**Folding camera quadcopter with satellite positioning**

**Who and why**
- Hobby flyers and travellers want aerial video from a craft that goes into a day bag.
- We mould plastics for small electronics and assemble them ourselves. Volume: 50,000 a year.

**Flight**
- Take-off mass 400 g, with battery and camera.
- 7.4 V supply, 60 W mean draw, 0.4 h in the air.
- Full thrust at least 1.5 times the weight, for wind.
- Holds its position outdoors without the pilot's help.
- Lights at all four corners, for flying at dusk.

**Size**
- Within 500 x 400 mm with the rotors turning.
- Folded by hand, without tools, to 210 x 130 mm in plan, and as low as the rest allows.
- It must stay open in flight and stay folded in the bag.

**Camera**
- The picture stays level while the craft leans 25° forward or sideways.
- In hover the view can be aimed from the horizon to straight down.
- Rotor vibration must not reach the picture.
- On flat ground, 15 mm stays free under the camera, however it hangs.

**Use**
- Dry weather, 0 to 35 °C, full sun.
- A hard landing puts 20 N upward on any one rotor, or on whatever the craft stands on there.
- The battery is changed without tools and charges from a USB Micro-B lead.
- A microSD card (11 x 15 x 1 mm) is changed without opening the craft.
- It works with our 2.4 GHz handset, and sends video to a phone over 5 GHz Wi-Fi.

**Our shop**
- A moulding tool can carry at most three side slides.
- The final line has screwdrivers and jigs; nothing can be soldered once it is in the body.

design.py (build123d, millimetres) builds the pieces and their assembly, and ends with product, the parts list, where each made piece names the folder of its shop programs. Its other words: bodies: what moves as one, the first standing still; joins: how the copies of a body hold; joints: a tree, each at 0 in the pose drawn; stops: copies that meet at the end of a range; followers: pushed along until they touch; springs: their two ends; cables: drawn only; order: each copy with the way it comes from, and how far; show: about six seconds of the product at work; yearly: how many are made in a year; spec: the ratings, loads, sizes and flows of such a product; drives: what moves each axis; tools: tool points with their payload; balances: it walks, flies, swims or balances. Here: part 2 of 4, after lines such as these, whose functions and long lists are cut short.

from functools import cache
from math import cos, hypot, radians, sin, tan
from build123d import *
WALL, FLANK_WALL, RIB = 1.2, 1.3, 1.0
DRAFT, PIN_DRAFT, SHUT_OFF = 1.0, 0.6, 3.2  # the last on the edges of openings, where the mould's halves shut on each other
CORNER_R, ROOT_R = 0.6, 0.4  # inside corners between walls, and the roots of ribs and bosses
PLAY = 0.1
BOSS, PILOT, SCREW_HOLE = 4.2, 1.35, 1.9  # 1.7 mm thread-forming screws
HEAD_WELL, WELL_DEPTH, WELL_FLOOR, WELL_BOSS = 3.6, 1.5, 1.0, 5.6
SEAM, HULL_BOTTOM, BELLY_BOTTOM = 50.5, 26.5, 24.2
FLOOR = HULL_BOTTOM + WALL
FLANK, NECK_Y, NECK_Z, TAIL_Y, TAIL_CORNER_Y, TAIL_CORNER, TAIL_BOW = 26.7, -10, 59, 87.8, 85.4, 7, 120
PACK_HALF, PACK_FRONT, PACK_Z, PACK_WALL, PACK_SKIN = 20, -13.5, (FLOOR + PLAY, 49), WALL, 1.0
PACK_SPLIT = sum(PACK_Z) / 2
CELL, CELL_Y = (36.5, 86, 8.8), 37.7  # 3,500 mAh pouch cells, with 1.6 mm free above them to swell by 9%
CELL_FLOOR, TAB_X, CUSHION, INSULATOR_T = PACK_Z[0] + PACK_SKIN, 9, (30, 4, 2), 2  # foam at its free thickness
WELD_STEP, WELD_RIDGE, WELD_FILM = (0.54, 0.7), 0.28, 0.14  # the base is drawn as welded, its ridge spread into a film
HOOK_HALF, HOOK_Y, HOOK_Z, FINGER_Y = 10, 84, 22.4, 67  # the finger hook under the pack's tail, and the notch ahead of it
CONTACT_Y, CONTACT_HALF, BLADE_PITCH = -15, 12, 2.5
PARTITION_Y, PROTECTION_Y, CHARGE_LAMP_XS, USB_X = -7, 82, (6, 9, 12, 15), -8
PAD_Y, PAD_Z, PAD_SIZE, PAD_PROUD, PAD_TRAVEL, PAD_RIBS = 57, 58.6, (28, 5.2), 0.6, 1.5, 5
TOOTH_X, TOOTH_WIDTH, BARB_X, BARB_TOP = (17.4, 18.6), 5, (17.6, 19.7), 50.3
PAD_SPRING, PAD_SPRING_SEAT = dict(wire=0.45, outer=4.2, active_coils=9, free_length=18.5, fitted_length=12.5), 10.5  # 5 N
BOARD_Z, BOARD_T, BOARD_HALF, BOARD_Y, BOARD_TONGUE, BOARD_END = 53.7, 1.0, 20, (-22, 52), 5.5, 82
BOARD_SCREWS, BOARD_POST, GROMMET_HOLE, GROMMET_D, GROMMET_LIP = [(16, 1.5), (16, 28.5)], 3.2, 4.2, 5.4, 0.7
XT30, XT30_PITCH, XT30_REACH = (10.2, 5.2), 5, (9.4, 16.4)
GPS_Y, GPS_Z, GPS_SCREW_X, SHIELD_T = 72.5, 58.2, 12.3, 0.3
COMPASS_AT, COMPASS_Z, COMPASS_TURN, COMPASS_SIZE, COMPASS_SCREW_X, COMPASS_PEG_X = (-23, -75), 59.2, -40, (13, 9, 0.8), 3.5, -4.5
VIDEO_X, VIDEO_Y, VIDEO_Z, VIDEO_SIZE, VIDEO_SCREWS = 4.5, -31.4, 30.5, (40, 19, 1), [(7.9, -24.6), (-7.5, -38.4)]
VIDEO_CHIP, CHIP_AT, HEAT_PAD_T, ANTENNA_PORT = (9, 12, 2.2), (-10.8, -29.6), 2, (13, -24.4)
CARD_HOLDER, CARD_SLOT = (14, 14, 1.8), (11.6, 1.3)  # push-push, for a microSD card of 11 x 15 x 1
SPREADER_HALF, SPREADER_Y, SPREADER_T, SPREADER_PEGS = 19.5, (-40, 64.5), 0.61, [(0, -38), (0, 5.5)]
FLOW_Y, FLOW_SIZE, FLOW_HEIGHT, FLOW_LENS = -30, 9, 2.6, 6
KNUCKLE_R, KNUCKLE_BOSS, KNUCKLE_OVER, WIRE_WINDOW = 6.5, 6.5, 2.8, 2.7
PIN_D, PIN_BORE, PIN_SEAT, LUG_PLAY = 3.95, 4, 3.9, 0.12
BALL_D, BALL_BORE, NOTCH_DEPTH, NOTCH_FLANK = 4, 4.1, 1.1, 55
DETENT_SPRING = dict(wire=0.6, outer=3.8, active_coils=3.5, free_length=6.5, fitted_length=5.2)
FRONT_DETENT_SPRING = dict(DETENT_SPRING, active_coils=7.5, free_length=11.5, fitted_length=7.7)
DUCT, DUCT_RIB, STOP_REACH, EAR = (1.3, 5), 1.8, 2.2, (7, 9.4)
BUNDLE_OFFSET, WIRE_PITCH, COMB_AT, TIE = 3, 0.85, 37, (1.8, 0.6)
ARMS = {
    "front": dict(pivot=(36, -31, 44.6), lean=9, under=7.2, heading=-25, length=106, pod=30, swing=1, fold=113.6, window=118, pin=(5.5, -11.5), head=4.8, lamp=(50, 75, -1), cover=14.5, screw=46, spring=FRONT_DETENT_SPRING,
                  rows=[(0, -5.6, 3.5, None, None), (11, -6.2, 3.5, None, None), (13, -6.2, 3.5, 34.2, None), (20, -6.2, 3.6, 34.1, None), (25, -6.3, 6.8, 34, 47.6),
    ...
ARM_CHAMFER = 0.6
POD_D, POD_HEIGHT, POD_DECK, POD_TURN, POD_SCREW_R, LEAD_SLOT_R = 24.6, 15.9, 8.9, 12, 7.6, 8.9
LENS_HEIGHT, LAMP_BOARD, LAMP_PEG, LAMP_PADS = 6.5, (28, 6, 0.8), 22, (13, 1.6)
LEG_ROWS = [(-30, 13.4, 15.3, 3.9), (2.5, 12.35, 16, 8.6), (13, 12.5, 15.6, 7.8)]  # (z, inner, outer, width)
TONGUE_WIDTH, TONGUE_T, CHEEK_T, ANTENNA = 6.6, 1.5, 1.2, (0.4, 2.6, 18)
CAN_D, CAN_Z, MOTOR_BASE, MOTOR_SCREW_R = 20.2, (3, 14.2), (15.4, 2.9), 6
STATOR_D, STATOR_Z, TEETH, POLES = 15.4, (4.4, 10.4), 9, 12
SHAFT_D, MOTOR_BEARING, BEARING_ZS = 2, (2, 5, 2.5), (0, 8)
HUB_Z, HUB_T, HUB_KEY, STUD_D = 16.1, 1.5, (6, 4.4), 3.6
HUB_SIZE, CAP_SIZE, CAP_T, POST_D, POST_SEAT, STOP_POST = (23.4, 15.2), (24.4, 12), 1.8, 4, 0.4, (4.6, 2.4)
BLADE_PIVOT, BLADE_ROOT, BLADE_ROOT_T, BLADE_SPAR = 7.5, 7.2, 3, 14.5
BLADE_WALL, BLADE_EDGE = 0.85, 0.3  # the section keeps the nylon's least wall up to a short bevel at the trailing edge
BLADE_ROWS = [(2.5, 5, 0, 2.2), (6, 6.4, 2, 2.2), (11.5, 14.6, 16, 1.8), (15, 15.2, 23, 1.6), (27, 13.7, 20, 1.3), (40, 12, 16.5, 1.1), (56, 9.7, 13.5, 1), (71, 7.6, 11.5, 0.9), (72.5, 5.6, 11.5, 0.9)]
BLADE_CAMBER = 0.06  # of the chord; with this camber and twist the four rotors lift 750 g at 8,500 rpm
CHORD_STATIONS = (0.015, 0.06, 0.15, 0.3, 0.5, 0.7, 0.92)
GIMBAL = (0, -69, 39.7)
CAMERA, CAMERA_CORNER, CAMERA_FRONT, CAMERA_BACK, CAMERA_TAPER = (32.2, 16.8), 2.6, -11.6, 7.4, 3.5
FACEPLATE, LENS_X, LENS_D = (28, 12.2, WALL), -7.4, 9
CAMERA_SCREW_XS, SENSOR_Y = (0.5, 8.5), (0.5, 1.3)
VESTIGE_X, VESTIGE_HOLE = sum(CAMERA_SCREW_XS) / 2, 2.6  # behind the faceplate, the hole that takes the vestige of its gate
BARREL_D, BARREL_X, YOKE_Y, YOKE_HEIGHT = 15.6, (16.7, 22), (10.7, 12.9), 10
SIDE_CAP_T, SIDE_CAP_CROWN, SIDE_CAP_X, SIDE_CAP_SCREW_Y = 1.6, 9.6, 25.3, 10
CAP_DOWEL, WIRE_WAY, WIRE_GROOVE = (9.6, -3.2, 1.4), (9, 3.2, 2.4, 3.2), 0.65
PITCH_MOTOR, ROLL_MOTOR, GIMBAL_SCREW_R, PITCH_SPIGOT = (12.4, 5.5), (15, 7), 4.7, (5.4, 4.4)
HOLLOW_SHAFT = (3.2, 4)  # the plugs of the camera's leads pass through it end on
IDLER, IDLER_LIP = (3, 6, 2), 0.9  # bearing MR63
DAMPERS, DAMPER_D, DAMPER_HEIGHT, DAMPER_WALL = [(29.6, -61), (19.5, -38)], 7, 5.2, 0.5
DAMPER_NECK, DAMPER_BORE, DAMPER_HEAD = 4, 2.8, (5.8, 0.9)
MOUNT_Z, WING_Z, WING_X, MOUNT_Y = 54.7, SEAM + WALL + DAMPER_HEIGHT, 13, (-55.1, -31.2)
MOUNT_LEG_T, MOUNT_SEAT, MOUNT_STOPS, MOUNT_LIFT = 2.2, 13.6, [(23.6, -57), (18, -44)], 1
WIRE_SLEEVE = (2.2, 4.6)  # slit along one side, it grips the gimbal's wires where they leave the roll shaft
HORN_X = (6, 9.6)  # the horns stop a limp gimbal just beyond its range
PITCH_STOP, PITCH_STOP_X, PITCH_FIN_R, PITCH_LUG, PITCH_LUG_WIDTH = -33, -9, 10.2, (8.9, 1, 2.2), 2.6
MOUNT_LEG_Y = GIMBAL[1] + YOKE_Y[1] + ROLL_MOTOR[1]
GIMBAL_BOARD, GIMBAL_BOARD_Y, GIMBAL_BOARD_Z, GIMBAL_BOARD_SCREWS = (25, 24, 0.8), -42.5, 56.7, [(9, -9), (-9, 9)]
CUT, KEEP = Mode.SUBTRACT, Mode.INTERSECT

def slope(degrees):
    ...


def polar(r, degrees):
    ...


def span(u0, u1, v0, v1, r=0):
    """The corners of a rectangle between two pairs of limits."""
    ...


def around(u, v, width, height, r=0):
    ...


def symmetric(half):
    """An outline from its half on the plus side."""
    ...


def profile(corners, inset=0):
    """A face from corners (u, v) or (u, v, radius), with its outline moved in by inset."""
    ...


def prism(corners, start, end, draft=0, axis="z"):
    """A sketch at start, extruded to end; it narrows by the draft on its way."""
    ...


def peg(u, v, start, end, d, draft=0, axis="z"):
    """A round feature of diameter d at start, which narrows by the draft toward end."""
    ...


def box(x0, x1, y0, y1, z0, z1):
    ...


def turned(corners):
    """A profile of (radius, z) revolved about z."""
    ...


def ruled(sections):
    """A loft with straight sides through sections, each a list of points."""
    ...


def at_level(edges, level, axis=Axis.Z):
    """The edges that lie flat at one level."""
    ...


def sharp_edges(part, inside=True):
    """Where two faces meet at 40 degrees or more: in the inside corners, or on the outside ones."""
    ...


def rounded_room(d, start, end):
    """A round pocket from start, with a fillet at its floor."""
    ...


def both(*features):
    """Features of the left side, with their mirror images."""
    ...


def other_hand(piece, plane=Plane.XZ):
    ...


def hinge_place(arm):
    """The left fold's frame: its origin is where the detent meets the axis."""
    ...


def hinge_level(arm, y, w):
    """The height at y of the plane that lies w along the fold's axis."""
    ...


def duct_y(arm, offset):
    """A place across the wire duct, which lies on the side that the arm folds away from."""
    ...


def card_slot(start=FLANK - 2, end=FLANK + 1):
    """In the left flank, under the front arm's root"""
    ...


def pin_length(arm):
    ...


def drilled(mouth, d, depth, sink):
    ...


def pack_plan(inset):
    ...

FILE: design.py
def pack_half(up):
    """Half of the pack's case, with notches for the socket, the USB port and the charge lamps."""
    end = PACK_Z[up > 0]
    floor = end - up * PACK_SKIN
    with BuildPart() as half:
        add(prism(pack_plan(0), PACK_SPLIT, end, DRAFT))
        add(prism(pack_plan(PACK_WALL), PACK_SPLIT, floor, DRAFT), mode=CUT)
        # a partition that backs the socket and keeps it off the cells
        add(prism(span(-7, 7, PARTITION_Y, PARTITION_Y + WALL), end - up * PACK_WALL / 2, PACK_SPLIT + up * 2 * PLAY, PIN_DRAFT))
        fillet(at_level(half.edges(), floor), PACK_SKIN / 2)
        add(pack_ports(up), mode=CUT)
        add(both(*(prism(around(PACK_HALF - 2.4, PROTECTION_Y + v, 3.6, RIB), end - up * PACK_WALL / 2, end - up * 3.8) for v in (-0.6, 1.6))))
    return half.part


def pack_ports(up):
    ports = [prism(around(0, PACK_FRONT, 14.2, 4), PACK_SPLIT, PACK_SPLIT + up * 3), prism(around(USB_X, TAIL_Y - 1, 8, 4), PACK_SPLIT, PACK_SPLIT + up * 1.5)]
    return ports + [prism(around(x, TAIL_Y - 1.5, 1.4, 4), PACK_SPLIT, PACK_SPLIT + up * 0.7) for x in CHARGE_LAMP_XS]


def weld_step(gap=0):
    """The step round the rim in which the halves are welded; the play beside it takes the flash"""
    width, height = WELD_STEP
    outer, inner = (prism(pack_plan(inset), PACK_SPLIT, PACK_SPLIT + height) for inset in (PACK_WALL - width - gap, PACK_WALL + gap))
    return outer.cut(inner, *weld_breaks(gap))


def weld_breaks(gap=0):
    """Step and ridge stop short of the socket, and of the ports in the tail."""
    return [box(-8.5 + gap, 8.5 - gap, PACK_FRONT - 1, PACK_FRONT + 3, PACK_SPLIT - 1, PACK_SPLIT + 2), box(-13 + gap, 16.5 - gap, TAIL_Y - 6, TAIL_Y + 1, PACK_SPLIT - 1, PACK_SPLIT + 2)]


def weld_ridge():
    """The energy director that the base is moulded with, on top of its step. As the lid is welded on it melts, and becomes the step's top layer"""
    foot, middle = PACK_SPLIT + WELD_STEP[1] - WELD_FILM, PACK_WALL - WELD_STEP[0] / 2
    outer = prism(pack_plan(middle - 0.25), foot, foot + WELD_RIDGE, 35)
    return outer.cut(prism(pack_plan(middle + 0.04), foot + WELD_RIDGE, foot, 35), *weld_breaks())


def make_pack_base():
    with BuildPart() as base:
        add(pack_half(-1))
        add(weld_step())
        # the hook by which a fingertip draws the pack out, and tabs that locate the lid for welding
        hook = [(HOOK_HALF, HOOK_Y + 1.5, 1.2), (HOOK_HALF, HOOK_Y - 3), (HOOK_HALF - 1.3, HOOK_Y - 3), (HOOK_HALF - 1.3, HOOK_Y, 0.4)]
        add(prism(symmetric(hook), PACK_Z[0] + PLAY, HOOK_Z, DRAFT))
        add(both(prism(span(PACK_HALF - PACK_WALL - 1.4, PACK_HALF - PACK_WALL + 0.2, PACK_FRONT + 2.5, PACK_FRONT + 6.5), PACK_Z[0] + 0.5, PACK_SPLIT, PIN_DRAFT)))
        add(both(prism(span(PACK_HALF - PACK_WALL - 1.26, PACK_HALF - PACK_WALL - 0.06, PACK_FRONT + 2.7, PACK_FRONT + 6.3), PACK_SPLIT, PACK_SPLIT + 1.5)))
    return base.part


def make_pack_lid():
    back = PAD_Y - TOOTH_WIDTH / 2 - 0.35
    with BuildPart() as lid:
        add(pack_half(1))
        add(weld_step(0.05), mode=CUT)
        # barbs: their ramps push the buttons' teeth aside, which then drop in behind them
        add(both(prism([(BARB_X[1] - 0.4, back - 7), (BARB_X[1], back - 7), (BARB_X[1], back), (BARB_X[0], back), (BARB_X[0], back - 2)], PACK_Z[1] - 0.2, BARB_TOP)))
        add(prism(span(-PACK_HALF + 2.5, PACK_HALF - 2.5, TAIL_Y - 3, TAIL_Y - 1.9), PACK_Z[1] - 0.2, BARB_TOP))
    return lid.part


def insulator_outline():
    """It covers the protection board between the case's ribs, with a notch for each of the cells' tabs."""
    upper = [(TAB_X - 3, 9), (TAB_X - 3, 3), (TAB_X + 3, 3), (TAB_X + 3, 9), (15.4, 9), (15.4, 6.4), (18, 6.4)]
    return symmetric([(x, -y) for x, y in upper] + upper[::-1])


def make_cell_insulator():
    with BuildPart() as pad:
        with BuildSketch():
            add(profile(insulator_outline()))
        extrude(amount=INSULATOR_T)
    return pad.part


# ---------------------------------------------------------------- arms, in their own frame: x from the pivot to the motor

def arm_frame(arm):
    return Pos(*arm["pivot"][:2]) * Rot(0, 0, arm["heading"])


def into_arm(arm, feature):
    """A feature that is laid out on the hull, in the arm's frame."""
    return arm_frame(arm).inverse() * feature


def pod_frame(arm):
    return Pos(arm["length"], 0, arm["pod"]) * Rot(0, 0, POD_TURN)


def arm_level(arm, u, v, z, top):
    """A row's bottom or top at v: the given height, or just inside the knuckle's face."""
    y = (arm_frame(arm) * Pos(u, v)).position.Y
    return hinge_level(arm, y, KNUCKLE_OVER - 0.15 if top else 0.15 - arm["under"]) if z is None else z


def arm_row(arm, u):
    """Front, back and bottom of the arm at u."""
    for a, b in zip(arm["rows"], arm["rows"][1:]):
        if a[0] <= u <= b[0]:
            return tuple(None if None in (p, q) else p + (q - p) * (u - a[0]) / (b[0] - a[0]) for p, q in zip(a[1:4], b[1:4]))


def arm_beam(arm, inset):
    """The arm's skin, or the channel inside it, which is open below."""
    sections = []
    for u, front, back, z0, z1 in arm["rows"]:
        points = []
        for v, way in ((front + inset, 1), (back - inset, -1)):
            bottom, top = arm_level(arm, u, v, z0, False) - inset, arm_level(arm, u, v, z1, True) - inset * 1.05
            up = v + way * (top - bottom) * slope(DRAFT)
            crown = arm_level(arm, u, up + way * ARM_CHAMFER, z1, True) - inset * 1.05
            points += [(u, v, bottom), (u, up, crown - ARM_CHAMFER), (u, up + way * ARM_CHAMFER, crown)][::way]
        sections.append(points)
    return ruled(sections)


def arm_layer(arm, rows, inset, low, high):
    """A layer that follows the arm's underside from low to high above it."""
    return ruled([[(u, v, arm_level(arm, u, v, z0, False) + h) for v, h in ((front + inset, low), (back - inset, low), (back - inset, high), (front + inset, high))] for u, front, back, z0, *_ in rows])


def under_knuckle(arm, w):
    """All that lies below the plane w along the fold's axis."""
    return into_arm(arm, hinge_place(arm) * box(-20, 20, -20, 20, w - 20, w))


def knuckle_drum(arm, r):
    """An upright drum of radius r at the detent's height."""
    z = arm["pivot"][2]
    return peg(0, 0, z - 12, z + 6, 2 * (r + 12 * slope(DRAFT)), DRAFT)


def wire_window(arm):
    """The opening in the knuckle's rim, which clears the duct's ribs over the whole fold."""
    (x, y, z), s = arm["pivot"], arm["swing"]
    centre = Vector(x, y + (arm["under"] - 1) * sin(radians(arm["lean"])))
    shut = [centre + (Vector(x - r, duct_y(arm, DUCT[0] - WALL)) - centre).rotate(Axis.Z, -s * arm["window"]) for r in (3.5, 11)]
    corners = [(x - STOP_REACH + 0.02, duct_y(arm, 1)), (x - STOP_REACH + 0.02, duct_y(arm, 9)), (x - 11, duct_y(arm, 9)), (x - 11, y + s * 11), (shut[1].X, shut[1].Y), (shut[0].X, shut[0].Y)]
    return into_arm(arm, prism(corners, z - 12, z)) & under_knuckle(arm, WIRE_WINDOW - arm["under"])


def lens_notch(arm):
    """The lamp lens's place in the arm's wall, open below; its ends lean"""
    start, end, side = arm["lamp"]
    tops, sections = [arm_row(arm, u)[2] + LENS_HEIGHT for u in (start, end)], []
    for drop in (0, 10):
        lean = (drop - LENS_HEIGHT / 2) * slope(SHUT_OFF)
        ends = [(start - lean, tops[0] - drop), (end + lean, tops[1] - drop)]
        sections.append([(u, side * v, z) for v, way in ((1.5, 1), (8.5 + lean, -1)) for u, z in ends[::way]])
    return ruled(sections)


def lamp_level(arm):
    """The underside of the lamp board."""
    return round(arm_row(arm, arm["screw"])[2] + WELL_DEPTH + WELL_FLOOR, 1)


def arm_middle(arm):
    return round(sum(arm_row(arm, arm["screw"] + LAMP_PEG / 2)[:2]) / 2, 1)


def bundle_place(arm):
    """Where the middle of an arm's wires lies, across and up."""
    return arm_middle(arm) - arm["swing"] * BUNDLE_OFFSET, arm["rows"][-3][4] - 4.05


def motor_screws():
    return [polar(MOTOR_SCREW_R, 45 + 90 * k) for k in range(4)]


@cache
def arm_hollows(kind):
    """All that is cored out of an arm from below."""
    arm = ARMS[kind]
    pod, length, (front, back) = pod_frame(arm), arm["length"], arm["rows"][-1][1:3]
    with BuildPart() as way:
        add(arm_beam(arm, WALL))
        add([pod * peg(0, 0, POD_HEIGHT + 3, -2, POD_D + 0.3, PIN_DRAFT), peg(0, 0, arm["pivot"][2] + 6, arm["pivot"][2] - 12, 2 * KNUCKLE_R - 0.2, PIN_DRAFT)], mode=CUT)
    with BuildPart() as hollow:
        add(way.part)
        add(pod * rounded_room(POD_D - 2 * WALL, -1, POD_DECK - WALL))
        add(prism(span(length - 14, length - 8, front + WALL + 0.1, back - WALL - 0.1), arm["pod"] - 1, arm["pod"] + POD_DECK - WALL - 0.1, DRAFT))
        mouth = [(u, arm_row(arm, u)[side] + (WALL + 0.05) * (1 - 2 * side)) for u, side in ((2, 0), (8, 0), (8, 1), (2, 1))]
        low = prism(mouth, arm["pivot"][2] - 12, arm["pivot"][2], PIN_DRAFT).fuse(knuckle_drum(arm, KNUCKLE_R - WALL))
        add([low & under_knuckle(arm, WIRE_WINDOW - arm["under"] + 0.1), knuckle_drum(arm, KNUCKLE_R - NOTCH_DEPTH - RIB) & under_knuckle(arm, KNUCKLE_OVER - WALL)])
        add([wire_window(arm), lens_notch(arm)])
        if kind == "front":
            add(pod * prism(span(9, 14, -TONGUE_WIDTH / 2 - 0.05, TONGUE_WIDTH / 2 + 0.05), POD_DECK - WALL - 0.05, -1, -SHUT_OFF))
    return hollow.part


def pivot_bore(arm):
    """As (mouth, diameter, depth, countersink); the mouth is on the side from which the pin comes."""
    mouth = Pos(0, 0, KNUCKLE_OVER) * Rot(180, 0, 0) if arm["swing"] > 0 else Pos(0, 0, -arm["under"])
    return into_arm(arm, hinge_place(arm) * mouth), PIN_BORE, arm["under"] + KNUCKLE_OVER + 0.5, PIN_BORE + 0.6


@cache
def arm_blank(kind):
    """The left arm as moulded: an inverted channel from the knuckle to the motor's pod."""
    arm = ARMS[kind]
    pod, z, at = pod_frame(arm), arm["pivot"][2], (arm["screw"], arm_middle(arm))
    with BuildPart() as knuckle:
        add(knuckle_drum(arm, KNUCKLE_R))
        if kind == "front":  # the ear that meets the hull's buttress when the arm is open
            ear = [(-STOP_REACH - 0.02, -KNUCKLE_R + 1), (-STOP_REACH - 0.02, -EAR[1]), (5.6, -EAR[1]), (6.2, -EAR[1] + 0.6), (0, -KNUCKLE_R + 1)]
            add(prism(ear, z - 12, z + 6, PIN_DRAFT).rotate(Axis.Z, -arm["heading"]))
        add(under_knuckle(arm, KNUCKLE_OVER), mode=KEEP)
        add(under_knuckle(arm, -arm["under"]), mode=CUT)
    with BuildPart() as hub:
        add(peg(0, 0.3, z + 4, z - 12, KNUCKLE_BOSS + 0.2, PIN_DRAFT).rotate(Axis.Z, -arm["heading"]))
        # a web that braces the hub against the rim
        add(prism(span(2, KNUCKLE_R - 0.6, -0.8, 0.8), z + 4, z - 12, PIN_DRAFT).rotate(Axis.Z, arm["swing"] * 32 - arm["heading"]))
        if kind == "front":  # a web on the side toward which the long bore leans
            add(prism(span(-2, 2, 1, 4.8, 1), z + 4, z - 12, PIN_DRAFT).rotate(Axis.Z, -arm["heading"]))
        add(under_knuckle(arm, KNUCKLE_OVER - WALL / 2), mode=KEEP)
        add(under_knuckle(arm, -arm["under"]), mode=CUT)
    with BuildPart() as cup:
        add(peg(0, 0, 0, POD_HEIGHT, POD_D, DRAFT))
        fillet(cup.edges().filter_by(GeomType.CIRCLE), 0.35)
    with BuildPart() as piece:
        add([arm_beam(arm, 0), knuckle.part, pod * cup.part])
        add(pod * rounded_room(POD_D - 2 * WALL - 0.3, POD_HEIGHT, POD_DECK), mode=CUT)
        add(arm_hollows(kind), mode=CUT)
        add(hub.part)
        # detent notches for the open and the folded arm
        apex, foot = KNUCKLE_R - NOTCH_DEPTH, z - (2 if kind == "front" else 12)
        notch = prism([(apex, 0), (apex + 3, -3 * slope(NOTCH_FLANK)), (apex + 3, 3 * slope(NOTCH_FLANK))], z + 5, foot, PIN_DRAFT / 1.2)
        add([notch.rotate(Axis.Z, 180 - arm["heading"] - arm["swing"] * turn) for turn in (0, arm["fold"])], mode=CUT)
        # the slotted rib behind which the wires' tie seats
        (across, level), (front, back, _) = bundle_place(arm), arm_row(arm, COMB_AT)
        comb = prism(span(COMB_AT - WALL, COMB_AT, front + WALL / 2, back - WALL / 2), arm["rows"][-4][4] - WALL / 2, level - 2, PIN_DRAFT)
        add(comb.cut(prism(around(COMB_AT, across, 4, 2 * WIRE_PITCH + 0.2), level - 3, level + 1.6, PIN_DRAFT)))
        # bosses for the cover's screws, and a post that holds the lamp board's far end down
        roof, seat = arm["rows"][-3][4] - WALL / 2, WELL_DEPTH + WELL_FLOOR + TONGUE_T * (kind == "front")
        board = lamp_level(arm) + LAMP_BOARD[2]
        add([peg(*at, roof, board, BOSS - 0.3, PIN_DRAFT), peg(at[0] + LAMP_PEG - 2.4, at[1], roof, board + 0.05, 1.8, PIN_DRAFT), pod * peg(POD_SCREW_R, 0, POD_DECK - WALL / 2, seat, BOSS - 0.3, PIN_DRAFT)])
        add([peg(*at, board, roof - WALL, PILOT + 0.1, PIN_DRAFT), pod * peg(POD_SCREW_R, 0, 0, POD_DECK, PILOT)], mode=CUT)
        deck = POD_DECK - WALL, POD_DECK
        add([pod * f for f in (peg(0, 0, *deck, 5.6), prism(around(-LEAD_SLOT_R, 0, 2.8, 4.4, 1), *deck), *(peg(x, y, *deck, 2.2) for x, y in motor_screws()))], mode=CUT)
    return piece.part


def arm_piece(kind):
    with BuildPart() as piece:
        add(arm_blank(kind))
        add(drilled(*pivot_bore(ARMS[kind])), mode=CUT)
    return piece.part


def cover_rows(arm):
    start = arm["cover"]
    return [(start, *arm_row(arm, start)), *(row for row in arm["rows"] if row[0] > start)]


def cover_wells(arm):
    seat = lamp_level(arm) - WELL_FLOOR
    return [peg(arm["screw"], arm_middle(arm), seat - 3, seat, HEAD_WELL), pod_frame(arm) * peg(POD_SCREW_R, 0, -1, WELL_DEPTH, HEAD_WELL)]


@cache
def cover_piece(kind):
    """The strip that closes the left arm and its pod from below."""
    arm = ARMS[kind]
    pod, at, level = pod_frame(arm), (arm["screw"], arm_middle(arm)), lamp_level(arm)
    rest = at[0] + LAMP_PEG - 1.2, at[1]
    with BuildPart() as cover:
        add(arm_layer(arm, cover_rows(arm), WALL + 0.25, 0, WALL))
        add(pod * peg(0, 0, 0.2, 1.6, POD_D - 2 * WALL - 0.35))
        add([peg(*at, level - 2, level, WELL_BOSS), pod * peg(POD_SCREW_R, 0, 1, WELL_DEPTH + WELL_FLOOR, WELL_BOSS)])
        add([prism(around(*rest, 4.6, 2, 0.5), level - 2.2, level), peg(at[0] + LAMP_PEG, at[1], level, level + 1.2, 1.3)])
        add([*cover_wells(arm), peg(*at, level - 2, level, SCREW_HOLE), pod * peg(POD_SCREW_R, 0, 0, 3, SCREW_HOLE)], mode=CUT)
    return cover.part


def make_front_left_arm():
    return arm_piece("front")


def make_front_right_arm():
    return other_hand(arm_piece("front"))


def make_rear_left_arm():
    return arm_piece("rear")


def make_rear_right_arm():
    return other_hand(arm_piece("rear"))


def make_front_left_cover():
    return cover_piece("front")


def make_front_right_cover():
    return other_hand(cover_piece("front"))


def make_rear_left_cover():
    return cover_piece("rear")


def make_rear_right_cover():
    return other_hand(cover_piece("rear"))


def make_lamp_lens():
    """One lens for all four arms: a pane flush with the arm's wall, and a flange behind it that stands on the cover."""
    start, end, _ = ARMS["front"]["lamp"]
    with BuildPart() as lens:
        with BuildSketch():
            add(profile(symmetric([((end - start) / 2 - 0.2 + (LENS_HEIGHT / 2 - y) * slope(SHUT_OFF), y, 0.3) for y in (0.05, LENS_HEIGHT - 0.15)])))
        extrude(amount=-WALL - PLAY)
        with BuildSketch(Plane.XY.offset(-WALL - PLAY)):
            add(profile(span((start - end) / 2 - 0.8, (end - start) / 2 + 0.8, WALL + 0.05, LENS_HEIGHT + 0.9, 0.5)))
        extrude(amount=-RIB)
    return lens.part


def lens_place(arm, hand):
    """The lens's frame on the arm's wall; hand is -1 in a mirrored arm."""
    start, end, side = arm["lamp"]
    a, b = (Vector(u, hand * arm_row(arm, u)[side > 0], arm_row(arm, u)[2]) for u in (start, end))
    along = (a - b) * side * hand
    return Plane((a + b) / 2, x_dir=along, z_dir=along.cross(Vector(0, -side * hand * slope(DRAFT), 1))).location


def make_leg():
    """The front leg, in the pod's frame. Its tongue goes into the pod with a cheek on each side of the screw's boss, and its back has a groove for the antenna."""
    def section(z, inner, outer, width):
        flank = inner + (outer - inner) * 0.6
        corners = [(flank, -width / 2, z), (inner, -width / 2, z), (inner, width / 2, z), (flank, width / 2, z)]
        return Wire([*(Edge.make_line(a, b) for a, b in zip(corners, corners[1:])), Edge.make_three_point_arc(corners[-1], (outer, 0, z), corners[0])])

    (tip, *_), (waist, inner, *_), (top, *_) = LEG_ROWS
    with BuildPart() as leg:
        add(Solid.make_loft([section(*row) for row in LEG_ROWS], ruled=True))
        add(prism([(inner + 0.9, top + 0.1), (inner + 5, top - 3.2), (inner + 5, top + 0.1)], -6, 6, axis="y"), mode=CUT)
        add(prism(span(inner - 3, inner + 1.05, -ANTENNA[1] / 2 - 0.5, ANTENNA[1] / 2 + 0.5), tip, waist, PIN_DRAFT), mode=CUT)
        add(prism(span(POD_SCREW_R - 2.4, inner + 1.5, -TONGUE_WIDTH / 2, TONGUE_WIDTH / 2, 1), waist, waist + TONGUE_T))
        add([prism(span(POD_SCREW_R - 1, inner + 1, s * (TONGUE_WIDTH / 2 - CHEEK_T), s * TONGUE_WIDTH / 2), waist + TONGUE_T, POD_DECK - WALL - PLAY, PIN_DRAFT) for s in (1, -1)])
        add(peg(POD_SCREW_R, 0, waist, waist + TONGUE_T, SCREW_HOLE), mode=CUT)
    return leg.part


def pin_profile(arm):
    r, head, length = PIN_D / 2, arm["head"] / 2, pin_length(arm)
    return [(0, 0), (head, 0), (r, head - r), (r, length - 0.2), (r - 0.2, length), (0, length)]


def pivot_pin(arm):
    with BuildPart() as pin:
        with BuildSketch(Plane.XZ):
            add(profile(pin_profile(arm)))
        revolve(axis=Axis.Z)
    return pin.part


def make_front_pin():
    return pivot_pin(ARMS["front"])


def make_rear_pin():
    return pivot_pin(ARMS["rear"])


def coil(wire, outer, fitted_length, **_):
    with BuildPart() as spring:
        with BuildSketch():
            Circle(outer / 2)
            Circle(outer / 2 - wire, mode=CUT)
        extrude(amount=fitted_length)
    return spring.part


def make_detent_spring():
    return coil(**DETENT_SPRING)


def make_front_detent_spring():
    return coil(**FRONT_DETENT_SPRING)


def make_button_spring():
    return coil(**PAD_SPRING)


# ---------------------------------------------------------------- propellers

def make_hub():
    """The lower hub plate: keyed on the motor's stud, with a post for each blade and two stops between them."""
    (length, width), top = HUB_SIZE, HUB_T + BLADE_ROOT_T + 2 * PLAY
    with BuildPart() as hub:
        with BuildSketch():
            add(profile(symmetric([(3.5, -width / 2, 2), (length / 2, -3, 2.5), (length / 2, 3, 2.5), (3.5, width / 2, 2)])))
        extrude(amount=HUB_T)
        add(both(peg(BLADE_PIVOT, 0, HUB_T, top + POST_SEAT, POST_D, PIN_DRAFT)))
        add([peg(0, s * STOP_POST[0], HUB_T, top - 0.05, STOP_POST[1], PIN_DRAFT) for s in (1, -1)])
        with BuildSketch():
            Circle(HUB_KEY[0] / 2 + 0.05)
            Rectangle(HUB_KEY[0] + 1, HUB_KEY[1] + 0.1, mode=KEEP)
        extrude(amount=HUB_T, mode=CUT)
        add(both(peg(BLADE_PIVOT, 0, 0, top + 1, 1.6)), mode=CUT)
    return hub.part


def make_hub_plate():
    with BuildPart() as plate:
        with BuildSketch():
            RectangleRounded(*CAP_SIZE, 5)
        extrude(amount=CAP_T)
        fillet(plate.edges().group_by(Axis.Z)[-1], 0.5)
        add(both(peg(BLADE_PIVOT, 0, CAP_T, CAP_T + 0.6, 6.4, 20)))
        add(both(peg(BLADE_PIVOT, 0, CAP_T - 0.3, CAP_T + 1, 4.2), peg(BLADE_PIVOT, 0, 0, POST_SEAT, POST_D + 0.1)), mode=CUT)
        add([peg(x, 0, 0, CAP_T, 2.2) for x in (-BLADE_PIVOT, 0, BLADE_PIVOT)], mode=CUT)
    return plate.part


def blade_point(row, share, lift=0):
    """A point of a blade's section: share of the chord behind the leading edge, and lift above the camber line."""
    x, chord, pitch, _ = row
    camber = BLADE_CAMBER * chord * (pitch > 5)
    along, up = chord * (0.5 - share), camber * (4 * share * (1 - share) - 0.5) + lift
    return Vector(x, along, up).rotate(Axis.X, pitch)

def half_thickness(row, share):
    """A plate with an elliptic nose, and on it a NACA four-digit thickness."""
    naca = 5 * (0.2969 * share ** 0.5 - 0.126 * share - 0.3516 * share ** 2 + 0.2843 * share ** 3 - 0.1036 * share ** 4)
    return (row[3] - BLADE_WALL) * naca + BLADE_WALL / 2 * (1 - max(0, 1 - share / 0.15) ** 2) ** 0.5


@cache
def make_ccw_blade():
    def section(row):
        back, face = ([blade_point(row, share, way * half_thickness(row, share)) for share in CHORD_STATIONS] for way in (1, -1))
        run = [share ** 0.5 for share in CHORD_STATIONS]
        bevel = [face[-1], blade_point(row, 1, -BLADE_EDGE / 2), blade_point(row, 1, BLADE_EDGE / 2), back[-1]]
        skin = Edge.make_spline([*back[::-1], blade_point(row, 0), *face], parameters=[*(-t for t in run[::-1]), 0, *run])
        return Wire([skin, *(Edge.make_line(a, b) for a, b in zip(bevel, bevel[1:]))])

    r = BLADE_ROOT / 2
    with BuildPart() as blade:
        with BuildSketch(Plane.XY.offset(-BLADE_ROOT_T / 2)):
            Circle(r)
            add(profile([(0, -r + 0.1), (BLADE_SPAR, -2.2, 2), (BLADE_SPAR, 2.2, 2), (0, r - 0.1)]))
        extrude(amount=BLADE_ROOT_T)
        add(Solid.make_loft([section(row) for row in BLADE_ROWS], ruled=True))
        add(peg(0, 0, -2, 2, POST_D + 0.2), mode=CUT)
    return blade.part


def make_cw_blade():
    return other_hand(make_ccw_blade())


# ---------------------------------------------------------------- gimbal and camera

def camera_body(inset, front):
    """The skin of the camera's front or rear shell, or the room in it."""
    plan = around(0, 0, CAMERA[0] - 2 * inset, CAMERA[1] - 2 * inset, CAMERA_CORNER - inset)
    if front:
        return prism(plan, 0, CAMERA_FRONT + (inset + FACEPLATE[2]) * bool(inset), CAMERA_TAPER, "y")
    return prism(plan, 0, CAMERA_BACK + 1, DRAFT, "y") & peg(-1.5, 0, -20, 20, 2 * (CAMERA_BACK + 1.5 - inset), axis="x")


def camera_seats():
    """The seats that both shells close round: the idler bearing's, and the pitch motor's flatted spigot."""
    end = CAMERA[0] / 2
    flatted = peg(0, 0, end - 4, end + 1, PITCH_SPIGOT[0] + 0.06, axis="x") & box(0, 20, -PITCH_SPIGOT[1] / 2 - 0.03, PITCH_SPIGOT[1] / 2 + 0.03, -5, 5)
    return [peg(0, 0, IDLER_LIP - end - 0.02, IDLER_LIP + IDLER[2] - end + 0.02, IDLER[1], axis="x"), peg(0, 0, -end - 1, 4.2 - end, IDLER[1] - 1.2, axis="x"), flatted]


def camera_shell(front):
    way, end = (-1 if front else 1), CAMERA[0] / 2
    with BuildPart() as inside:
        add([prism(span(-end - 1, IDLER[2] + 2 * IDLER_LIP + 0.15 - end, -4.2, 4.2), way * 10, 0, PIN_DRAFT, "y"), prism(span(end - 2.8, end + 1, -4, 4), way * 10, 0, PIN_DRAFT, "y")])
        add([peg(x, 0, way * 11, SENSOR_Y[not front], BOSS if front else WELL_BOSS + 0.2, PIN_DRAFT, "y") for x in CAMERA_SCREW_XS])
        add(camera_body(WALL / 2, front).fuse(box(-13, 13, -1, 1, -5, 5)), mode=KEEP)
    with BuildPart() as shell:
        add(camera_body(0, front))
        if front:
            fillet(shell.edges().group_by(Axis.Y)[0], 0.5)
        add(camera_body(WALL, front), mode=CUT)
        add(inside.part)
        if front:
            fillet(sharp_edges(shell.solid()).filter_by(lambda e: not e.is_closed), CORNER_R)
            fillet(sharp_edges(shell.solid()).filter_by(lambda e: e.is_closed), ROOT_R)
        add(camera_seats(), mode=CUT)
    return shell.part


def make_camera_front():
    with BuildPart() as shell:
        add(camera_shell(True))
        add(prism(around(0, 0, FACEPLATE[0] + 0.2, FACEPLATE[1] + 0.2, 1.1), CAMERA_FRONT, CAMERA_FRONT + FACEPLATE[2], axis="y"), mode=CUT)
        add([peg(LENS_X, 0, CAMERA_FRONT, CAMERA_FRONT + 2.5, LENS_D + 0.2, axis="y"), *(peg(x, 0, 1, -8, PILOT, axis="y") for x in CAMERA_SCREW_XS)], mode=CUT)
        add(peg(VESTIGE_X, 0, CAMERA_FRONT, CAMERA_FRONT + 2.5, VESTIGE_HOLE, axis="y"), mode=CUT)
    return shell.part


def camera_wells():
    return [peg(x, 0, CAMERA_BACK + 1, SENSOR_Y[1] + WALL, HEAD_WELL + 0.1, PIN_DRAFT, "y") for x in CAMERA_SCREW_XS]


def pitch_fin():
    """At the stop its underside lies flat on the yoke's lug"""
    with BuildPart() as fin:
        add(prism(span(PITCH_STOP_X - RIB / 2 - 0.05, PITCH_STOP_X + RIB / 2 + 0.05, 0, CAMERA[1] / 2 - 0.2), 1, PITCH_FIN_R, PIN_DRAFT, "y"))
        add(peg(0, 0, -20, 20, 2 * PITCH_FIN_R, axis="x"), mode=KEEP)
        split(bisect_by=Plane(Rot(-PITCH_STOP, 0, 0)).offset(PITCH_LUG[2]))
        add(camera_body(WALL / 2, False), mode=CUT)
    return fin.part


def make_camera_back():
    with BuildPart() as shell:
        add([camera_shell(False), pitch_fin()])
        add([*camera_wells(), *(peg(x, 0, 0, 4, SCREW_HOLE, axis="y") for x in CAMERA_SCREW_XS)], mode=CUT)
    return shell.part


def make_faceplate():
    with BuildPart() as plate:
        with BuildSketch():
            RectangleRounded(*FACEPLATE[:2], 1)
            with Locations((LENS_X, 0)):
                Circle(LENS_D / 2 + 0.1, mode=CUT)
        extrude(amount=FACEPLATE[2])
    return plate.part


def yoke_gap():
    return prism(around(0, 0, 2 * BARREL_X[0] + 0.2, 40), -10, YOKE_Y[0], PIN_DRAFT, "y")


def yoke_openings(end=BARREL_X[1]):
    """What is cored from the left side: the barrel's bore, the cap screw's pilot, the dowel's hole and the wires' way."""
    start = BARREL_X[0] - 0.5
    return [peg(0, 0, end, start, BARREL_D - 2 * WALL + 2 * (end - BARREL_X[1]) * slope(PIN_DRAFT), PIN_DRAFT, "x"),
            peg(SIDE_CAP_SCREW_Y, 0, start + 1.3, end, 1.1, axis="x"), peg(*CAP_DOWEL[:2], start + 3.6, end, CAP_DOWEL[2] + 0.15, axis="x"),
            prism(around(*WIRE_WAY, 0.6), end, start, PIN_DRAFT, "x")]


def barrel_outline(back):
    """A barrel with the tail that runs back from it, as a sketch across x."""
    with BuildSketch(Plane.YZ) as outline:
        Circle(BARREL_D / 2)
        y, z = polar(BARREL_D / 2 - 0.02, 76)
        add(profile([(y, -z), (back, -YOKE_HEIGHT / 2, 1.5), (back, YOKE_HEIGHT / 2, 1.5), (y, z)]))
    return outline.sketch


def make_yoke():
    with BuildPart() as yoke:
        extrude(barrel_outline(YOKE_Y[1]), amount=BARREL_X[1], both=True)
        add(yoke_gap(), mode=CUT)
        add(both(*yoke_openings()), mode=CUT)
        add([peg(x, 0, *YOKE_Y, d, axis="y") for x, d in ((-GIMBAL_SCREW_R, 1.8), (0, HOLLOW_SHAFT[1] + 0.9), (GIMBAL_SCREW_R, 1.8))], mode=CUT)
        # the lug that ends the camera's upward travel
        add(prism(span(PITCH_STOP_X - PITCH_LUG_WIDTH / 2, PITCH_STOP_X + PITCH_LUG_WIDTH / 2, *PITCH_LUG[1:]), YOKE_Y[0], PITCH_LUG[0], DRAFT, "y"))
        # the lug that ends the roll's travel between the mount's horns
        add(prism(around(0, YOKE_HEIGHT / 2 + 2, 2, 5), YOKE_Y[0], YOKE_Y[1], axis="y"))
        add(prism(around(0, YOKE_HEIGHT / 2 + 3.8, 2, 1.4), YOKE_Y[1], YOKE_Y[1] + 3, axis="y"))
    return yoke.part


def side_cap():
    """The cover of the left barrel, with its raised crown and the dowel that clocks it."""
    inner, outer = BARREL_X[1], BARREL_X[1] + SIDE_CAP_T
    with BuildPart() as cap:
        extrude(Pos(inner, 0, 0) * barrel_outline(YOKE_Y[1]), amount=SIDE_CAP_T, dir=(1, 0, 0))
        chamfer(cap.edges().group_by(Axis.X)[-1], 0.5)
        add(peg(0, 0, outer, SIDE_CAP_X, SIDE_CAP_CROWN, 8, "x"))
        fillet(cap.edges().group_by(Axis.X)[-1], 0.5)
        add(peg(*CAP_DOWEL[:2], inner, inner - 1.8, CAP_DOWEL[2], 2, "x"))
        add(peg(0, 0, inner, SIDE_CAP_X - WALL, SIDE_CAP_CROWN - 3.8, 8, "x"), mode=CUT)
        add([peg(SIDE_CAP_SCREW_Y, 0, inner, outer, 1.6, axis="x"), peg(SIDE_CAP_SCREW_Y, 0, outer - 0.6, outer, 3, axis="x")], mode=CUT)
    return cap.part


def make_motor_cap():
    inner = BARREL_X[1]
    with BuildPart() as cap:
        add(side_cap())
        add([peg(0, s * GIMBAL_SCREW_R, start, SIDE_CAP_X, d, axis="x") for s in (1, -1) for start, d in ((inner, 1.8), (inner + WALL, 3.5))], mode=CUT)
        y, z, width, height = WIRE_WAY
        add(prism([(0.5, -1.8), (4, -1.4), (y - width / 2, z - height / 2), (y + width / 2, z - height / 2 + 0.3), (y + width / 2, z + height / 2), (y - 2.4, z + height / 2), (3, 2.2), (0.5, 1.8)], inner, inner + WIRE_GROOVE, axis="x"), mode=CUT)
    return cap.part


def make_idler_cap():
    shoulder = CAMERA[0] / 2 - IDLER_LIP
    with BuildPart() as cap:
        add(side_cap())
        add(peg(0, 0, BARREL_X[1], BARREL_X[1] - 1.5, BARREL_D - 2 * WALL - 0.15, 4, "x"))
        add(peg(0, 0, BARREL_X[1] - 1.5, BARREL_X[1], BARREL_D - 2 * WALL - 2.3, axis="x"), mode=CUT)
        add([peg(0, 0, SIDE_CAP_X - RIB, shoulder, IDLER[0] + 0.9, PIN_DRAFT, "x"), peg(0, 0, shoulder, shoulder - IDLER[2], IDLER[0] - 0.06, axis="x")])
        chamfer(cap.edges().group_by(Axis.X)[0], 0.3)
        mirror(about=Plane.YZ, mode=Mode.REPLACE)
    return cap.part


def mount_openings(front=MOUNT_LEG_Y - 1):
    return [peg(x, GIMBAL[2], front, MOUNT_LEG_Y + MOUNT_LEG_T + 0.3, d, axis="y") for x, d in ((-GIMBAL_SCREW_R, 1.8), (0, WIRE_SLEEVE[1]), (GIMBAL_SCREW_R, 1.8))]


def make_gimbal_mount():
    (wide, ahead), (narrow, behind), (front, back), top, r = *DAMPERS, MOUNT_Y, MOUNT_Z + WALL, ROLL_MOTOR[0] / 2
    rim = DAMPER_D / 2
    with BuildPart() as leg:
        add(prism([(MOUNT_LEG_Y + 0.1, MOUNT_Z), (MOUNT_LEG_Y + MOUNT_LEG_T + 0.14, MOUNT_Z), (MOUNT_LEG_Y + MOUNT_LEG_T - 0.11, 30), (MOUNT_LEG_Y + 0.35, 30)], -12, 12, axis="x"))
        add(prism(symmetric([(r - 0.3, GIMBAL[2] - r, 6), (r + 1.5, MOUNT_Z)]), MOUNT_LEG_Y - 1, MOUNT_LEG_Y + 3, axis="y"), mode=KEEP)
    with BuildPart() as mount:
        with BuildSketch(Plane.XY.offset(MOUNT_Z)):
            add(profile(span(-WING_X - 0.6, WING_X + 0.6, front, back)))
        extrude(amount=WALL)
        # raised wings, which reach round the yoke's sweep to stand on the dampers
        wing = [(WING_X + 0.6, front), (21.6, front, 1), (wide - rim - 1, ahead - rim, 2), (wide + rim, ahead - rim, 3), (wide + rim, ahead + rim + 0.5, 3),
                (narrow + rim + 2.5, ahead + 9, 2), (narrow + rim, behind + rim, 3), (WING_X + 0.6, behind + rim)]
        add(both(prism(wing, WING_Z, WING_Z + WALL), prism(span(WING_X, WING_X + 1.4, front - PLAY, behind + rim + PLAY), MOUNT_Z, WING_Z + WALL, PIN_DRAFT)))
        add(both(*(peg(x, y, WING_Z, WING_Z + WALL, DAMPER_NECK) for x, y in DAMPERS)), mode=CUT)
        add([leg.part, peg(0, GIMBAL[2], MOUNT_LEG_Y, MOUNT_LEG_Y + 1, MOUNT_SEAT, axis="y")])
        # gussets behind the leg, and horns in front that stop the roll
        add(both(ruled([[(r - 1.1 + d, MOUNT_LEG_Y + 1, z), (r + 0.1 - d, MOUNT_LEG_Y + 1, z), (r + 0.1 - d, y, z), (r - 1.1 + d, y, z)] for z, y, d in ((MOUNT_Z, MOUNT_LEG_Y + 8, 0), (GIMBAL[2] + 4, MOUNT_LEG_Y + 1.7, 0.12))])))
        add(both(prism(span(*HORN_X, front + 0.1, front + 1.8), MOUNT_Z, GIMBAL[2] + 6.4, PIN_DRAFT)))
        for x, y in GIMBAL_BOARD_SCREWS:
            add([peg(x, GIMBAL_BOARD_Y + y, top, GIMBAL_BOARD_Z, BOSS), peg(x, GIMBAL_BOARD_Y + y, MOUNT_Z, MOUNT_Z - 2.4, BOSS - 0.4)])
            add([peg(-x, GIMBAL_BOARD_Y + y, top, GIMBAL_BOARD_Z, 2)])
            add(peg(x, GIMBAL_BOARD_Y + y, MOUNT_Z - 3, GIMBAL_BOARD_Z, PILOT), mode=CUT)
        add(mount_openings(), mode=CUT)
    return mount.part


def make_damper():
    """A hollow ball with a neck and a coned head at each end; the heads fold as a pin pushes them through their holes."""
    neck, bore, (head, lip), high = DAMPER_NECK / 2, DAMPER_BORE / 2, DAMPER_HEAD, DAMPER_HEIGHT / 2
    with BuildPart() as damper:
        with BuildSketch(Plane.XZ):
            with BuildLine():
                for s in (1, -1):
                    Polyline([(r, s * z) for r, z in ((neck + 0.5, high - 0.4), (neck + 0.5, high), (neck, high), (neck, high + WALL), (head / 2, high + WALL), (head / 2, high + WALL + 0.4),
                                                      (neck - 0.1, high + WALL + lip), (bore, high + WALL + lip), (bore, high - 0.2))])
                ThreePointArc((neck + 0.5, high - 0.4), (DAMPER_D / 2, 0), (neck + 0.5, 0.4 - high))
                ThreePointArc((bore, high - 0.2), (DAMPER_D / 2 - DAMPER_WALL, 0), (bore, 0.2 - high))
            make_face()
        revolve(axis=Axis.Z)
    return damper.part


# ---------------------------------------------------------------- boards and stampings

def main_board_outline():
    return symmetric([(BOARD_HALF, BOARD_Y[0], 1.5), (BOARD_HALF, BOARD_Y[1], 1.5), (BOARD_TONGUE, BOARD_Y[1], 1), (BOARD_TONGUE, BOARD_END, 1)])


def bare_board(outline, holes, thickness):
    with BuildPart() as board:
        with BuildSketch():
            add(profile(outline))
            for x, y, d in holes:
                with Locations((x, y)):
                    Circle(d / 2, mode=CUT)
        extrude(amount=thickness)
    return board.part


MAIN_BOARD_HOLES = [(s * x, y, GROMMET_HOLE) for x, y in BOARD_SCREWS for s in (1, -1)]
GIMBAL_BOARD_HOLES = [(x, y, SCREW_HOLE) for x, y in GIMBAL_BOARD_SCREWS]
LAMP_BOARD_HOLES = [(0, 0, SCREW_HOLE), (LAMP_PEG, 0, 1.5)]
LAMP_BOARD_OUTLINE = around(LAMP_PEG / 2, 0, *LAMP_BOARD[:2], 1)
GPS_SHIELD, GPS_SHIELD_HOLES = (30, 20), [(s * GPS_SCREW_X, 0, SCREW_HOLE) for s in (1, -1)]


def make_main_board():
    return bare_board(main_board_outline(), MAIN_BOARD_HOLES, BOARD_T)


def make_gimbal_board():
    return bare_board(around(0, 0, *GIMBAL_BOARD[:2], 1.5), GIMBAL_BOARD_HOLES, GIMBAL_BOARD[2])


def make_lamp_board():
    return bare_board(LAMP_BOARD_OUTLINE, LAMP_BOARD_HOLES, LAMP_BOARD[2])


def make_gps_shield():
    return bare_board(around(0, 0, *GPS_SHIELD, 1.5), GPS_SHIELD_HOLES, SHIELD_T)


def spreader_outline():
    return span(-SPREADER_HALF, SPREADER_HALF, *SPREADER_Y, 3)


SPREADER_HOLES = [(0, FLOW_Y, FLOW_LENS + 0.6), *((x, y, 2) for x, y in SPREADER_PEGS)]


def make_heat_spreader():
    return bare_board(spreader_outline(), SPREADER_HOLES, SPREADER_T)


# ---------------------------------------------------------------- bought parts, drawn to their outside sizes

def pan_screw(d, length, head, height, point):
    with BuildPart() as screw:
        with BuildSketch(Plane.XZ):
            add(profile([(0, -length), (point[0] / 2, -length), (d / 2, point[1] - length), (d / 2, 0), (head / 2, 0), (head / 2, height, height * 0.55), (0, height)]))
        revolve(axis=Axis.Z)
        with BuildSketch(Plane.XY.offset(height)):
            Rectangle(d, d / 4)
            Rectangle(d / 4, d)
        extrude(amount=-height / 2, mode=CUT)
    return screw.part


def tapping_screw(d, length):
    return pan_screw(d, length, round(1.9 * d, 1), round(0.83 * d, 2), (0.2 * d, 0.8 * d))


def washer_head_screw(d, length):
    with BuildPart() as screw:
        add([tapping_screw(d, length), peg(0, 0, 0, 0.4, GROMMET_D - 0.4)])
    return screw.part


def machine_screw(d, length):
    return pan_screw(d, length, 2 * d, round(0.8 * d, 1), (0.75 * d, 0.12 * d))


def ring(bore, outside, start, end):
    with BuildPart() as part:
        with BuildSketch(Plane.XY.offset(start)):
            Circle(outside / 2)
            Circle(bore / 2, mode=CUT)
        extrude(amount=end - start)
    return part.part


def stator_core(d, bore, start, end):
    with BuildPart() as core:
        with BuildSketch(Plane.XY.offset(start)):
            Circle(d / 2)
            Circle(d / 2 - 0.6, mode=CUT)
            with PolarLocations(d / 2, TEETH, 180 / TEETH):
                Rectangle(2, 1.1, mode=CUT)
            Circle(bore / 2 + 0.8)
            with PolarLocations(d / 4, TEETH):
                Rectangle(d / 2 - 0.6, d / 12)
            Circle(bore / 2, mode=CUT)
        extrude(amount=end - start)
    return core.part


def make_motor_base():
    top = BEARING_ZS[1] + MOTOR_BEARING[2]
    seat, tube = MOTOR_BEARING[1] / 2, MOTOR_BEARING[1] / 2 + 0.7
    with BuildPart() as base:
        add(turned([(seat, 0), (MOTOR_BASE[0] / 2, 0), (MOTOR_BASE[0] / 2, MOTOR_BASE[1]), (tube + 0.6, MOTOR_BASE[1]), (tube + 0.6, STATOR_Z[0]), (tube, STATOR_Z[0]), (tube, top), (seat, top),
                    (seat, BEARING_ZS[1]), (seat - 0.5, BEARING_ZS[1]), (seat - 0.5, MOTOR_BEARING[2]), (seat, MOTOR_BEARING[2])]))
        add([peg(x, y, 0, MOTOR_BASE[1], 2) for x, y in motor_screws()], mode=CUT)
        add(prism(span(-MOTOR_BASE[0], -5, -1.9, 1.9, 0.6), 0, MOTOR_BASE[1]), mode=CUT)
    return base.part


def make_motor_stator():
    return stator_core(STATOR_D, MOTOR_BEARING[1] + 1.4, *STATOR_Z)


def make_motor_winding():
    """Nine coils and the ring of wire that joins them."""
    inner, outer, (low, high) = MOTOR_BEARING[1] / 2 + 1.7, STATOR_D / 2 - 0.85, STATOR_Z
    with BuildPart() as one:
        add(prism(around(0, (low + high) / 2, 2.9, high - low + 2, 0.9), inner, outer, axis="x"))
        add(prism(around(0, (low + high) / 2, STATOR_D / 12 + 0.04, high - low + 0.04), inner, outer, axis="x"), mode=CUT)
    with BuildPart() as winding:
        add(ring(2 * inner + 0.2, 2 * inner + 1.4, low - 1.2, low - 0.6))
        with PolarLocations(0, TEETH):
            add(one.part)
    return winding.part


def make_motor_bell():
    """The can with its shaft, the hub's seat and key, and the tapped stud."""
    r, (low, top), stud = CAN_D / 2, CAN_Z, HUB_Z + HUB_T + BLADE_ROOT_T + 2 * PLAY
    with BuildPart() as bell:
        add(turned([(0, -1.2), (SHAFT_D / 2, -1.2), (SHAFT_D / 2, -0.45), (0.75, -0.45), (0.75, 0), (SHAFT_D / 2, 0), (SHAFT_D / 2, BEARING_ZS[1] + MOTOR_BEARING[2]), (1.4, BEARING_ZS[1] + MOTOR_BEARING[2]),
                    (2.4, top - 1.2), (r - 0.7, top - 1.6), (r - 0.7, low), (r, low), (r, top - 0.9), (r - 1, top), (4, top), (4, HUB_Z), (STUD_D / 2, HUB_Z), (STUD_D / 2, stud), (0, stud)]))
        with BuildSketch(Plane.XY.offset(HUB_Z)):
            Circle(HUB_KEY[0] / 2)
            Rectangle(HUB_KEY[0], HUB_KEY[1], mode=KEEP)
        extrude(amount=HUB_T)
        add(peg(0, 0, stud - 5.5, stud, 2), mode=CUT)
    return bell.part


def make_motor_magnets():
    with BuildPart() as magnets:
        add(ring(STATOR_D + 0.5, CAN_D - 1.4, STATOR_Z[0] - 0.4, STATOR_Z[1] + 0.4))
        with BuildSketch(Plane.XY.offset(STATOR_Z[0] - 0.4)):
            with PolarLocations(STATOR_D / 2, POLES):
                Rectangle(2.8, 0.8)
        extrude(amount=STATOR_Z[1] - STATOR_Z[0] + 0.8, mode=CUT)
    return magnets.part


def make_shaft_clip():
    with BuildPart() as clip:
        add(ring(1.5, 4, -0.45, -0.05))
        add(box(0, 3, -0.6, 0.6, -1, 0), mode=CUT)
    return clip.part


def gimbal_stator(d, length, base=None):
    """Base, bearing tube and wound core of a gimbal motor; its mounting face is z = 0."""
    bore, r = HOLLOW_SHAFT[1] / 2 + 0.05, (base or d) / 2
    with BuildPart() as stator:
        add(turned([(bore, 0), (r, 0), (r, 1.6), (r - 0.3, 1.9), (bore + 0.75, 1.9), (bore + 0.75, length - 2.1), (bore, length - 2.1)]))
        add(stator_core(d - 3.2, 2 * bore + 1.1, 2.1, length - 2.1))
        add(both(peg(GIMBAL_SCREW_R, 0, 0, 1.9, 1.6)), mode=CUT)
    return stator.part


def gimbal_rotor(d, length):
    """Magnet cup and hollow shaft of a gimbal motor."""
    bore, shaft = (size / 2 for size in HOLLOW_SHAFT)
    with BuildPart() as rotor:
        add(turned([(bore, 0.1), (shaft, 0.1), (shaft, length - 1.95), (d / 2 - 1.4, length - 1.95), (d / 2 - 1.4, 2.1), (d / 2, 2.1), (d / 2, length), (bore, length)]))
    return rotor.part


def make_roll_rotor():
    with BuildPart() as rotor:
        add(gimbal_rotor(*ROLL_MOTOR))
        add(ring(HOLLOW_SHAFT[0], HOLLOW_SHAFT[1] + 0.8, ROLL_MOTOR[1], ROLL_MOTOR[1] + 1))
        add(both(peg(GIMBAL_SCREW_R, 0, ROLL_MOTOR[1] - 1.95, ROLL_MOTOR[1], 1.6)), mode=CUT)
    return rotor.part


def make_pitch_rotor():
    with BuildPart() as rotor:
        add(gimbal_rotor(*PITCH_MOTOR))
        with BuildSketch(Plane.XY.offset(PITCH_MOTOR[1])):
            Circle(PITCH_SPIGOT[0] / 2)
            Rectangle(PITCH_SPIGOT[0], PITCH_SPIGOT[1], mode=KEEP)
            Circle(HOLLOW_SHAFT[0] / 2, mode=CUT)
        extrude(amount=3.2)
    return rotor.part


def make_camera_module():
    """Sensor board with its inertial sensor, the terminal of its leads, and the holder of the M7 lens."""
    with BuildPart() as module:
        add(prism(span(-11.9, 11.6, -5.6, 5.6, 0.8), *SENSOR_Y, axis="y"))
        add([prism(around(LENS_X, 0, 8.2, 8.2, 1), SENSOR_Y[0], -4, axis="y"), peg(LENS_X, 0, -4, CAMERA_FRONT + 2.4, 7, axis="y"), box(3.2, 5.8, -0.4, SENSOR_Y[0], 2.4, 5), box(10.8, 11.6, -1, SENSOR_Y[0], -4, 4)])
        add([peg(x, 0, 0, 2, SCREW_HOLE, axis="y") for x in CAMERA_SCREW_XS], mode=CUT)
    return module.part


def make_lens_ring():
    with BuildPart() as bezel:
        add(turned([(0, 0), (LENS_D / 2, 0), (LENS_D / 2, 2.9, 0.3), (LENS_D / 2 - 0.8, 2.9), (LENS_D / 2 - 1, 2), (0, 2)]))
    return bezel.part


def make_lens_glass():
    with BuildPart() as glass:
        add(turned([(0, 2), (LENS_D / 2 - 1, 2), (LENS_D / 2 - 0.9, 2.5), (1.7, 2.3), (1.5, 2.6), (1.2, 2.3), (0.6, 2.55), (0, 2.6)]))
    return glass.part


def module(size, parts, holes=()):
    """A bought board: its size, the (x, y, width, length, bottom, top) of what it carries, and its holes."""
    with BuildPart() as unit:
        add(bare_board(around(0, 0, *size[:2], 0.8), holes, size[2]))
        add([prism(around(x, y, w, l, 0.3), size[2] + low, size[2] + high) for x, y, w, l, low, high in parts])
    return unit.part


def make_gps():
    return module((*GPS_SHIELD, 1), [(0, 0, 16, 16, 0, 1.4), (0, 0, 18, 18, 1.4, 5.4)], GPS_SHIELD_HOLES)


def make_compass():
    return module(COMPASS_SIZE, [(-0.7, 0, 3, 3, 0, 0.9)], [(COMPASS_SCREW_X, 0, SCREW_HOLE), (COMPASS_PEG_X, 0, 1.6)])


def make_video_board():
    """Its chip and its card holder face the belly; the sockets of camera, antennas and leads face up."""
    (length, width, t), mouth = CARD_HOLDER, VIDEO_X + VIDEO_SIZE[0] / 2
    with BuildPart() as unit:
        add(Pos(VIDEO_X, VIDEO_Y, 0) * bare_board(around(0, 0, *VIDEO_SIZE[:2], 0.8), [(x - VIDEO_X, y - VIDEO_Y, SCREW_HOLE) for x, y in VIDEO_SCREWS], VIDEO_SIZE[2]))
        add([prism(around(*CHIP_AT, *VIDEO_CHIP[:2], 0.3), 0, -VIDEO_CHIP[2]), prism(around(mouth - length / 2, VIDEO_Y, length, width), 0, -t)])
        add(Pos(0, 0, -VIDEO_Z) * card_slot(mouth - length + 1), mode=CUT)
        tops = [(0, VIDEO_Y - 7.6, 9, 2.4), (-6, VIDEO_Y + 3.6, 4, 3), (0, VIDEO_Y + 7.6, 6, 2.4), *((s * ANTENNA_PORT[0], ANTENNA_PORT[1], 2.6, 2.6) for s in (1, -1))]
        add([prism(around(*top, 0.3), VIDEO_SIZE[2], VIDEO_SIZE[2] + 1.3) for top in tops])
    return unit.part


def make_heat_pad():
    with BuildPart() as pad:
        Box(*VIDEO_CHIP[:2], HEAT_PAD_T, align=(Align.CENTER, Align.CENTER, Align.MIN))
    return pad.part


def make_flow_camera():
    with BuildPart() as camera:
        add(prism(around(0, 0, FLOW_SIZE + 0.1, FLOW_SIZE + 0.1, 0.5), 0, FLOW_HEIGHT))
        add(turned([(0, 0), (FLOW_LENS / 2, 0), (FLOW_LENS / 2, -3.2), (1.6, -3.2), (1, -2.7), (0, -2.9)]))
    return camera.part


def make_antenna():
    with BuildPart() as strip:
        Box(*ANTENNA, align=(Align.MAX, Align.CENTER, Align.MAX))
    return strip.part


def contact_blades(gap):
    return [box(k * BLADE_PITCH - 0.25 - gap, k * BLADE_PITCH + 0.25 + gap, CONTACT_Y, PACK_FRONT + 5.5 + gap * 10, PACK_SPLIT - 2 - gap * 4, PACK_SPLIT + 2 + gap * 4) for k in range(-2, 3)]


def power_nose(gap=0):
    """The keyed nose of an XT30 plug: one end is square, the other chamfered."""
    half, high = XT30[0] / 2 - 0.6 + gap, XT30[1] / 2 - 0.6 + gap
    corners = [(-half, -high), (half - 1.2, -high), (half, 1.2 - high), (half, high - 1.2), (half - 1.2, high), (-half, high)]
    return prism([(x, PACK_SPLIT + z) for x, z in corners], CONTACT_Y - 1.2 - XT30_REACH[0], CONTACT_Y - 5, axis="y")


def make_contact_board():
    """The blades that meet the pack on one face, and an XT30 socket on the other."""
    face = CONTACT_Y - 1.2
    with BuildPart() as contacts:
        add([box(-CONTACT_HALF, CONTACT_HALF, face, CONTACT_Y, FLOOR, SEAM - PLAY), box(-7.5, 7.5, CONTACT_Y, PACK_FRONT - PLAY, PACK_SPLIT - 3.5, PACK_SPLIT + 3.5), *contact_blades(0)])
        add(prism(around(0, PACK_SPLIT, *XT30, 0.4), face, face - XT30_REACH[0], axis="y"))
        add(power_nose(), mode=CUT)
    return contacts.part


def make_power_plug():
    face = CONTACT_Y - 1.2
    with BuildPart() as plug:
        add([power_nose(0.01), prism(around(0, PACK_SPLIT, *XT30, 0.4), face - XT30_REACH[0], face - XT30_REACH[1], axis="y")])
    return plug.part


def make_pack_socket():
    with BuildPart() as socket:
        add([box(-7, 7, PACK_FRONT + PLAY, PACK_FRONT + 2, PACK_SPLIT - 2.95, PACK_SPLIT + 2.95), box(-8, 8, PACK_FRONT + PACK_WALL + PLAY, PARTITION_Y - PLAY / 2, PACK_SPLIT - 4, PACK_SPLIT + 4)])
        add(contact_blades(0.02), mode=CUT)
    return socket.part


def make_cell():
    with BuildPart() as cell:
        Box(*CELL, align=(Align.CENTER, Align.CENTER, Align.MIN))
        fillet(cell.edges().filter_by(Axis.Y), 1.5)
    return cell.part


def make_cell_cushion():
    """A strip across each end of the cells, which leaves their faces free to swell."""
    with BuildPart() as cushion:
        Box(*CUSHION, align=(Align.CENTER, Align.CENTER, Align.MIN))
    return cushion.part
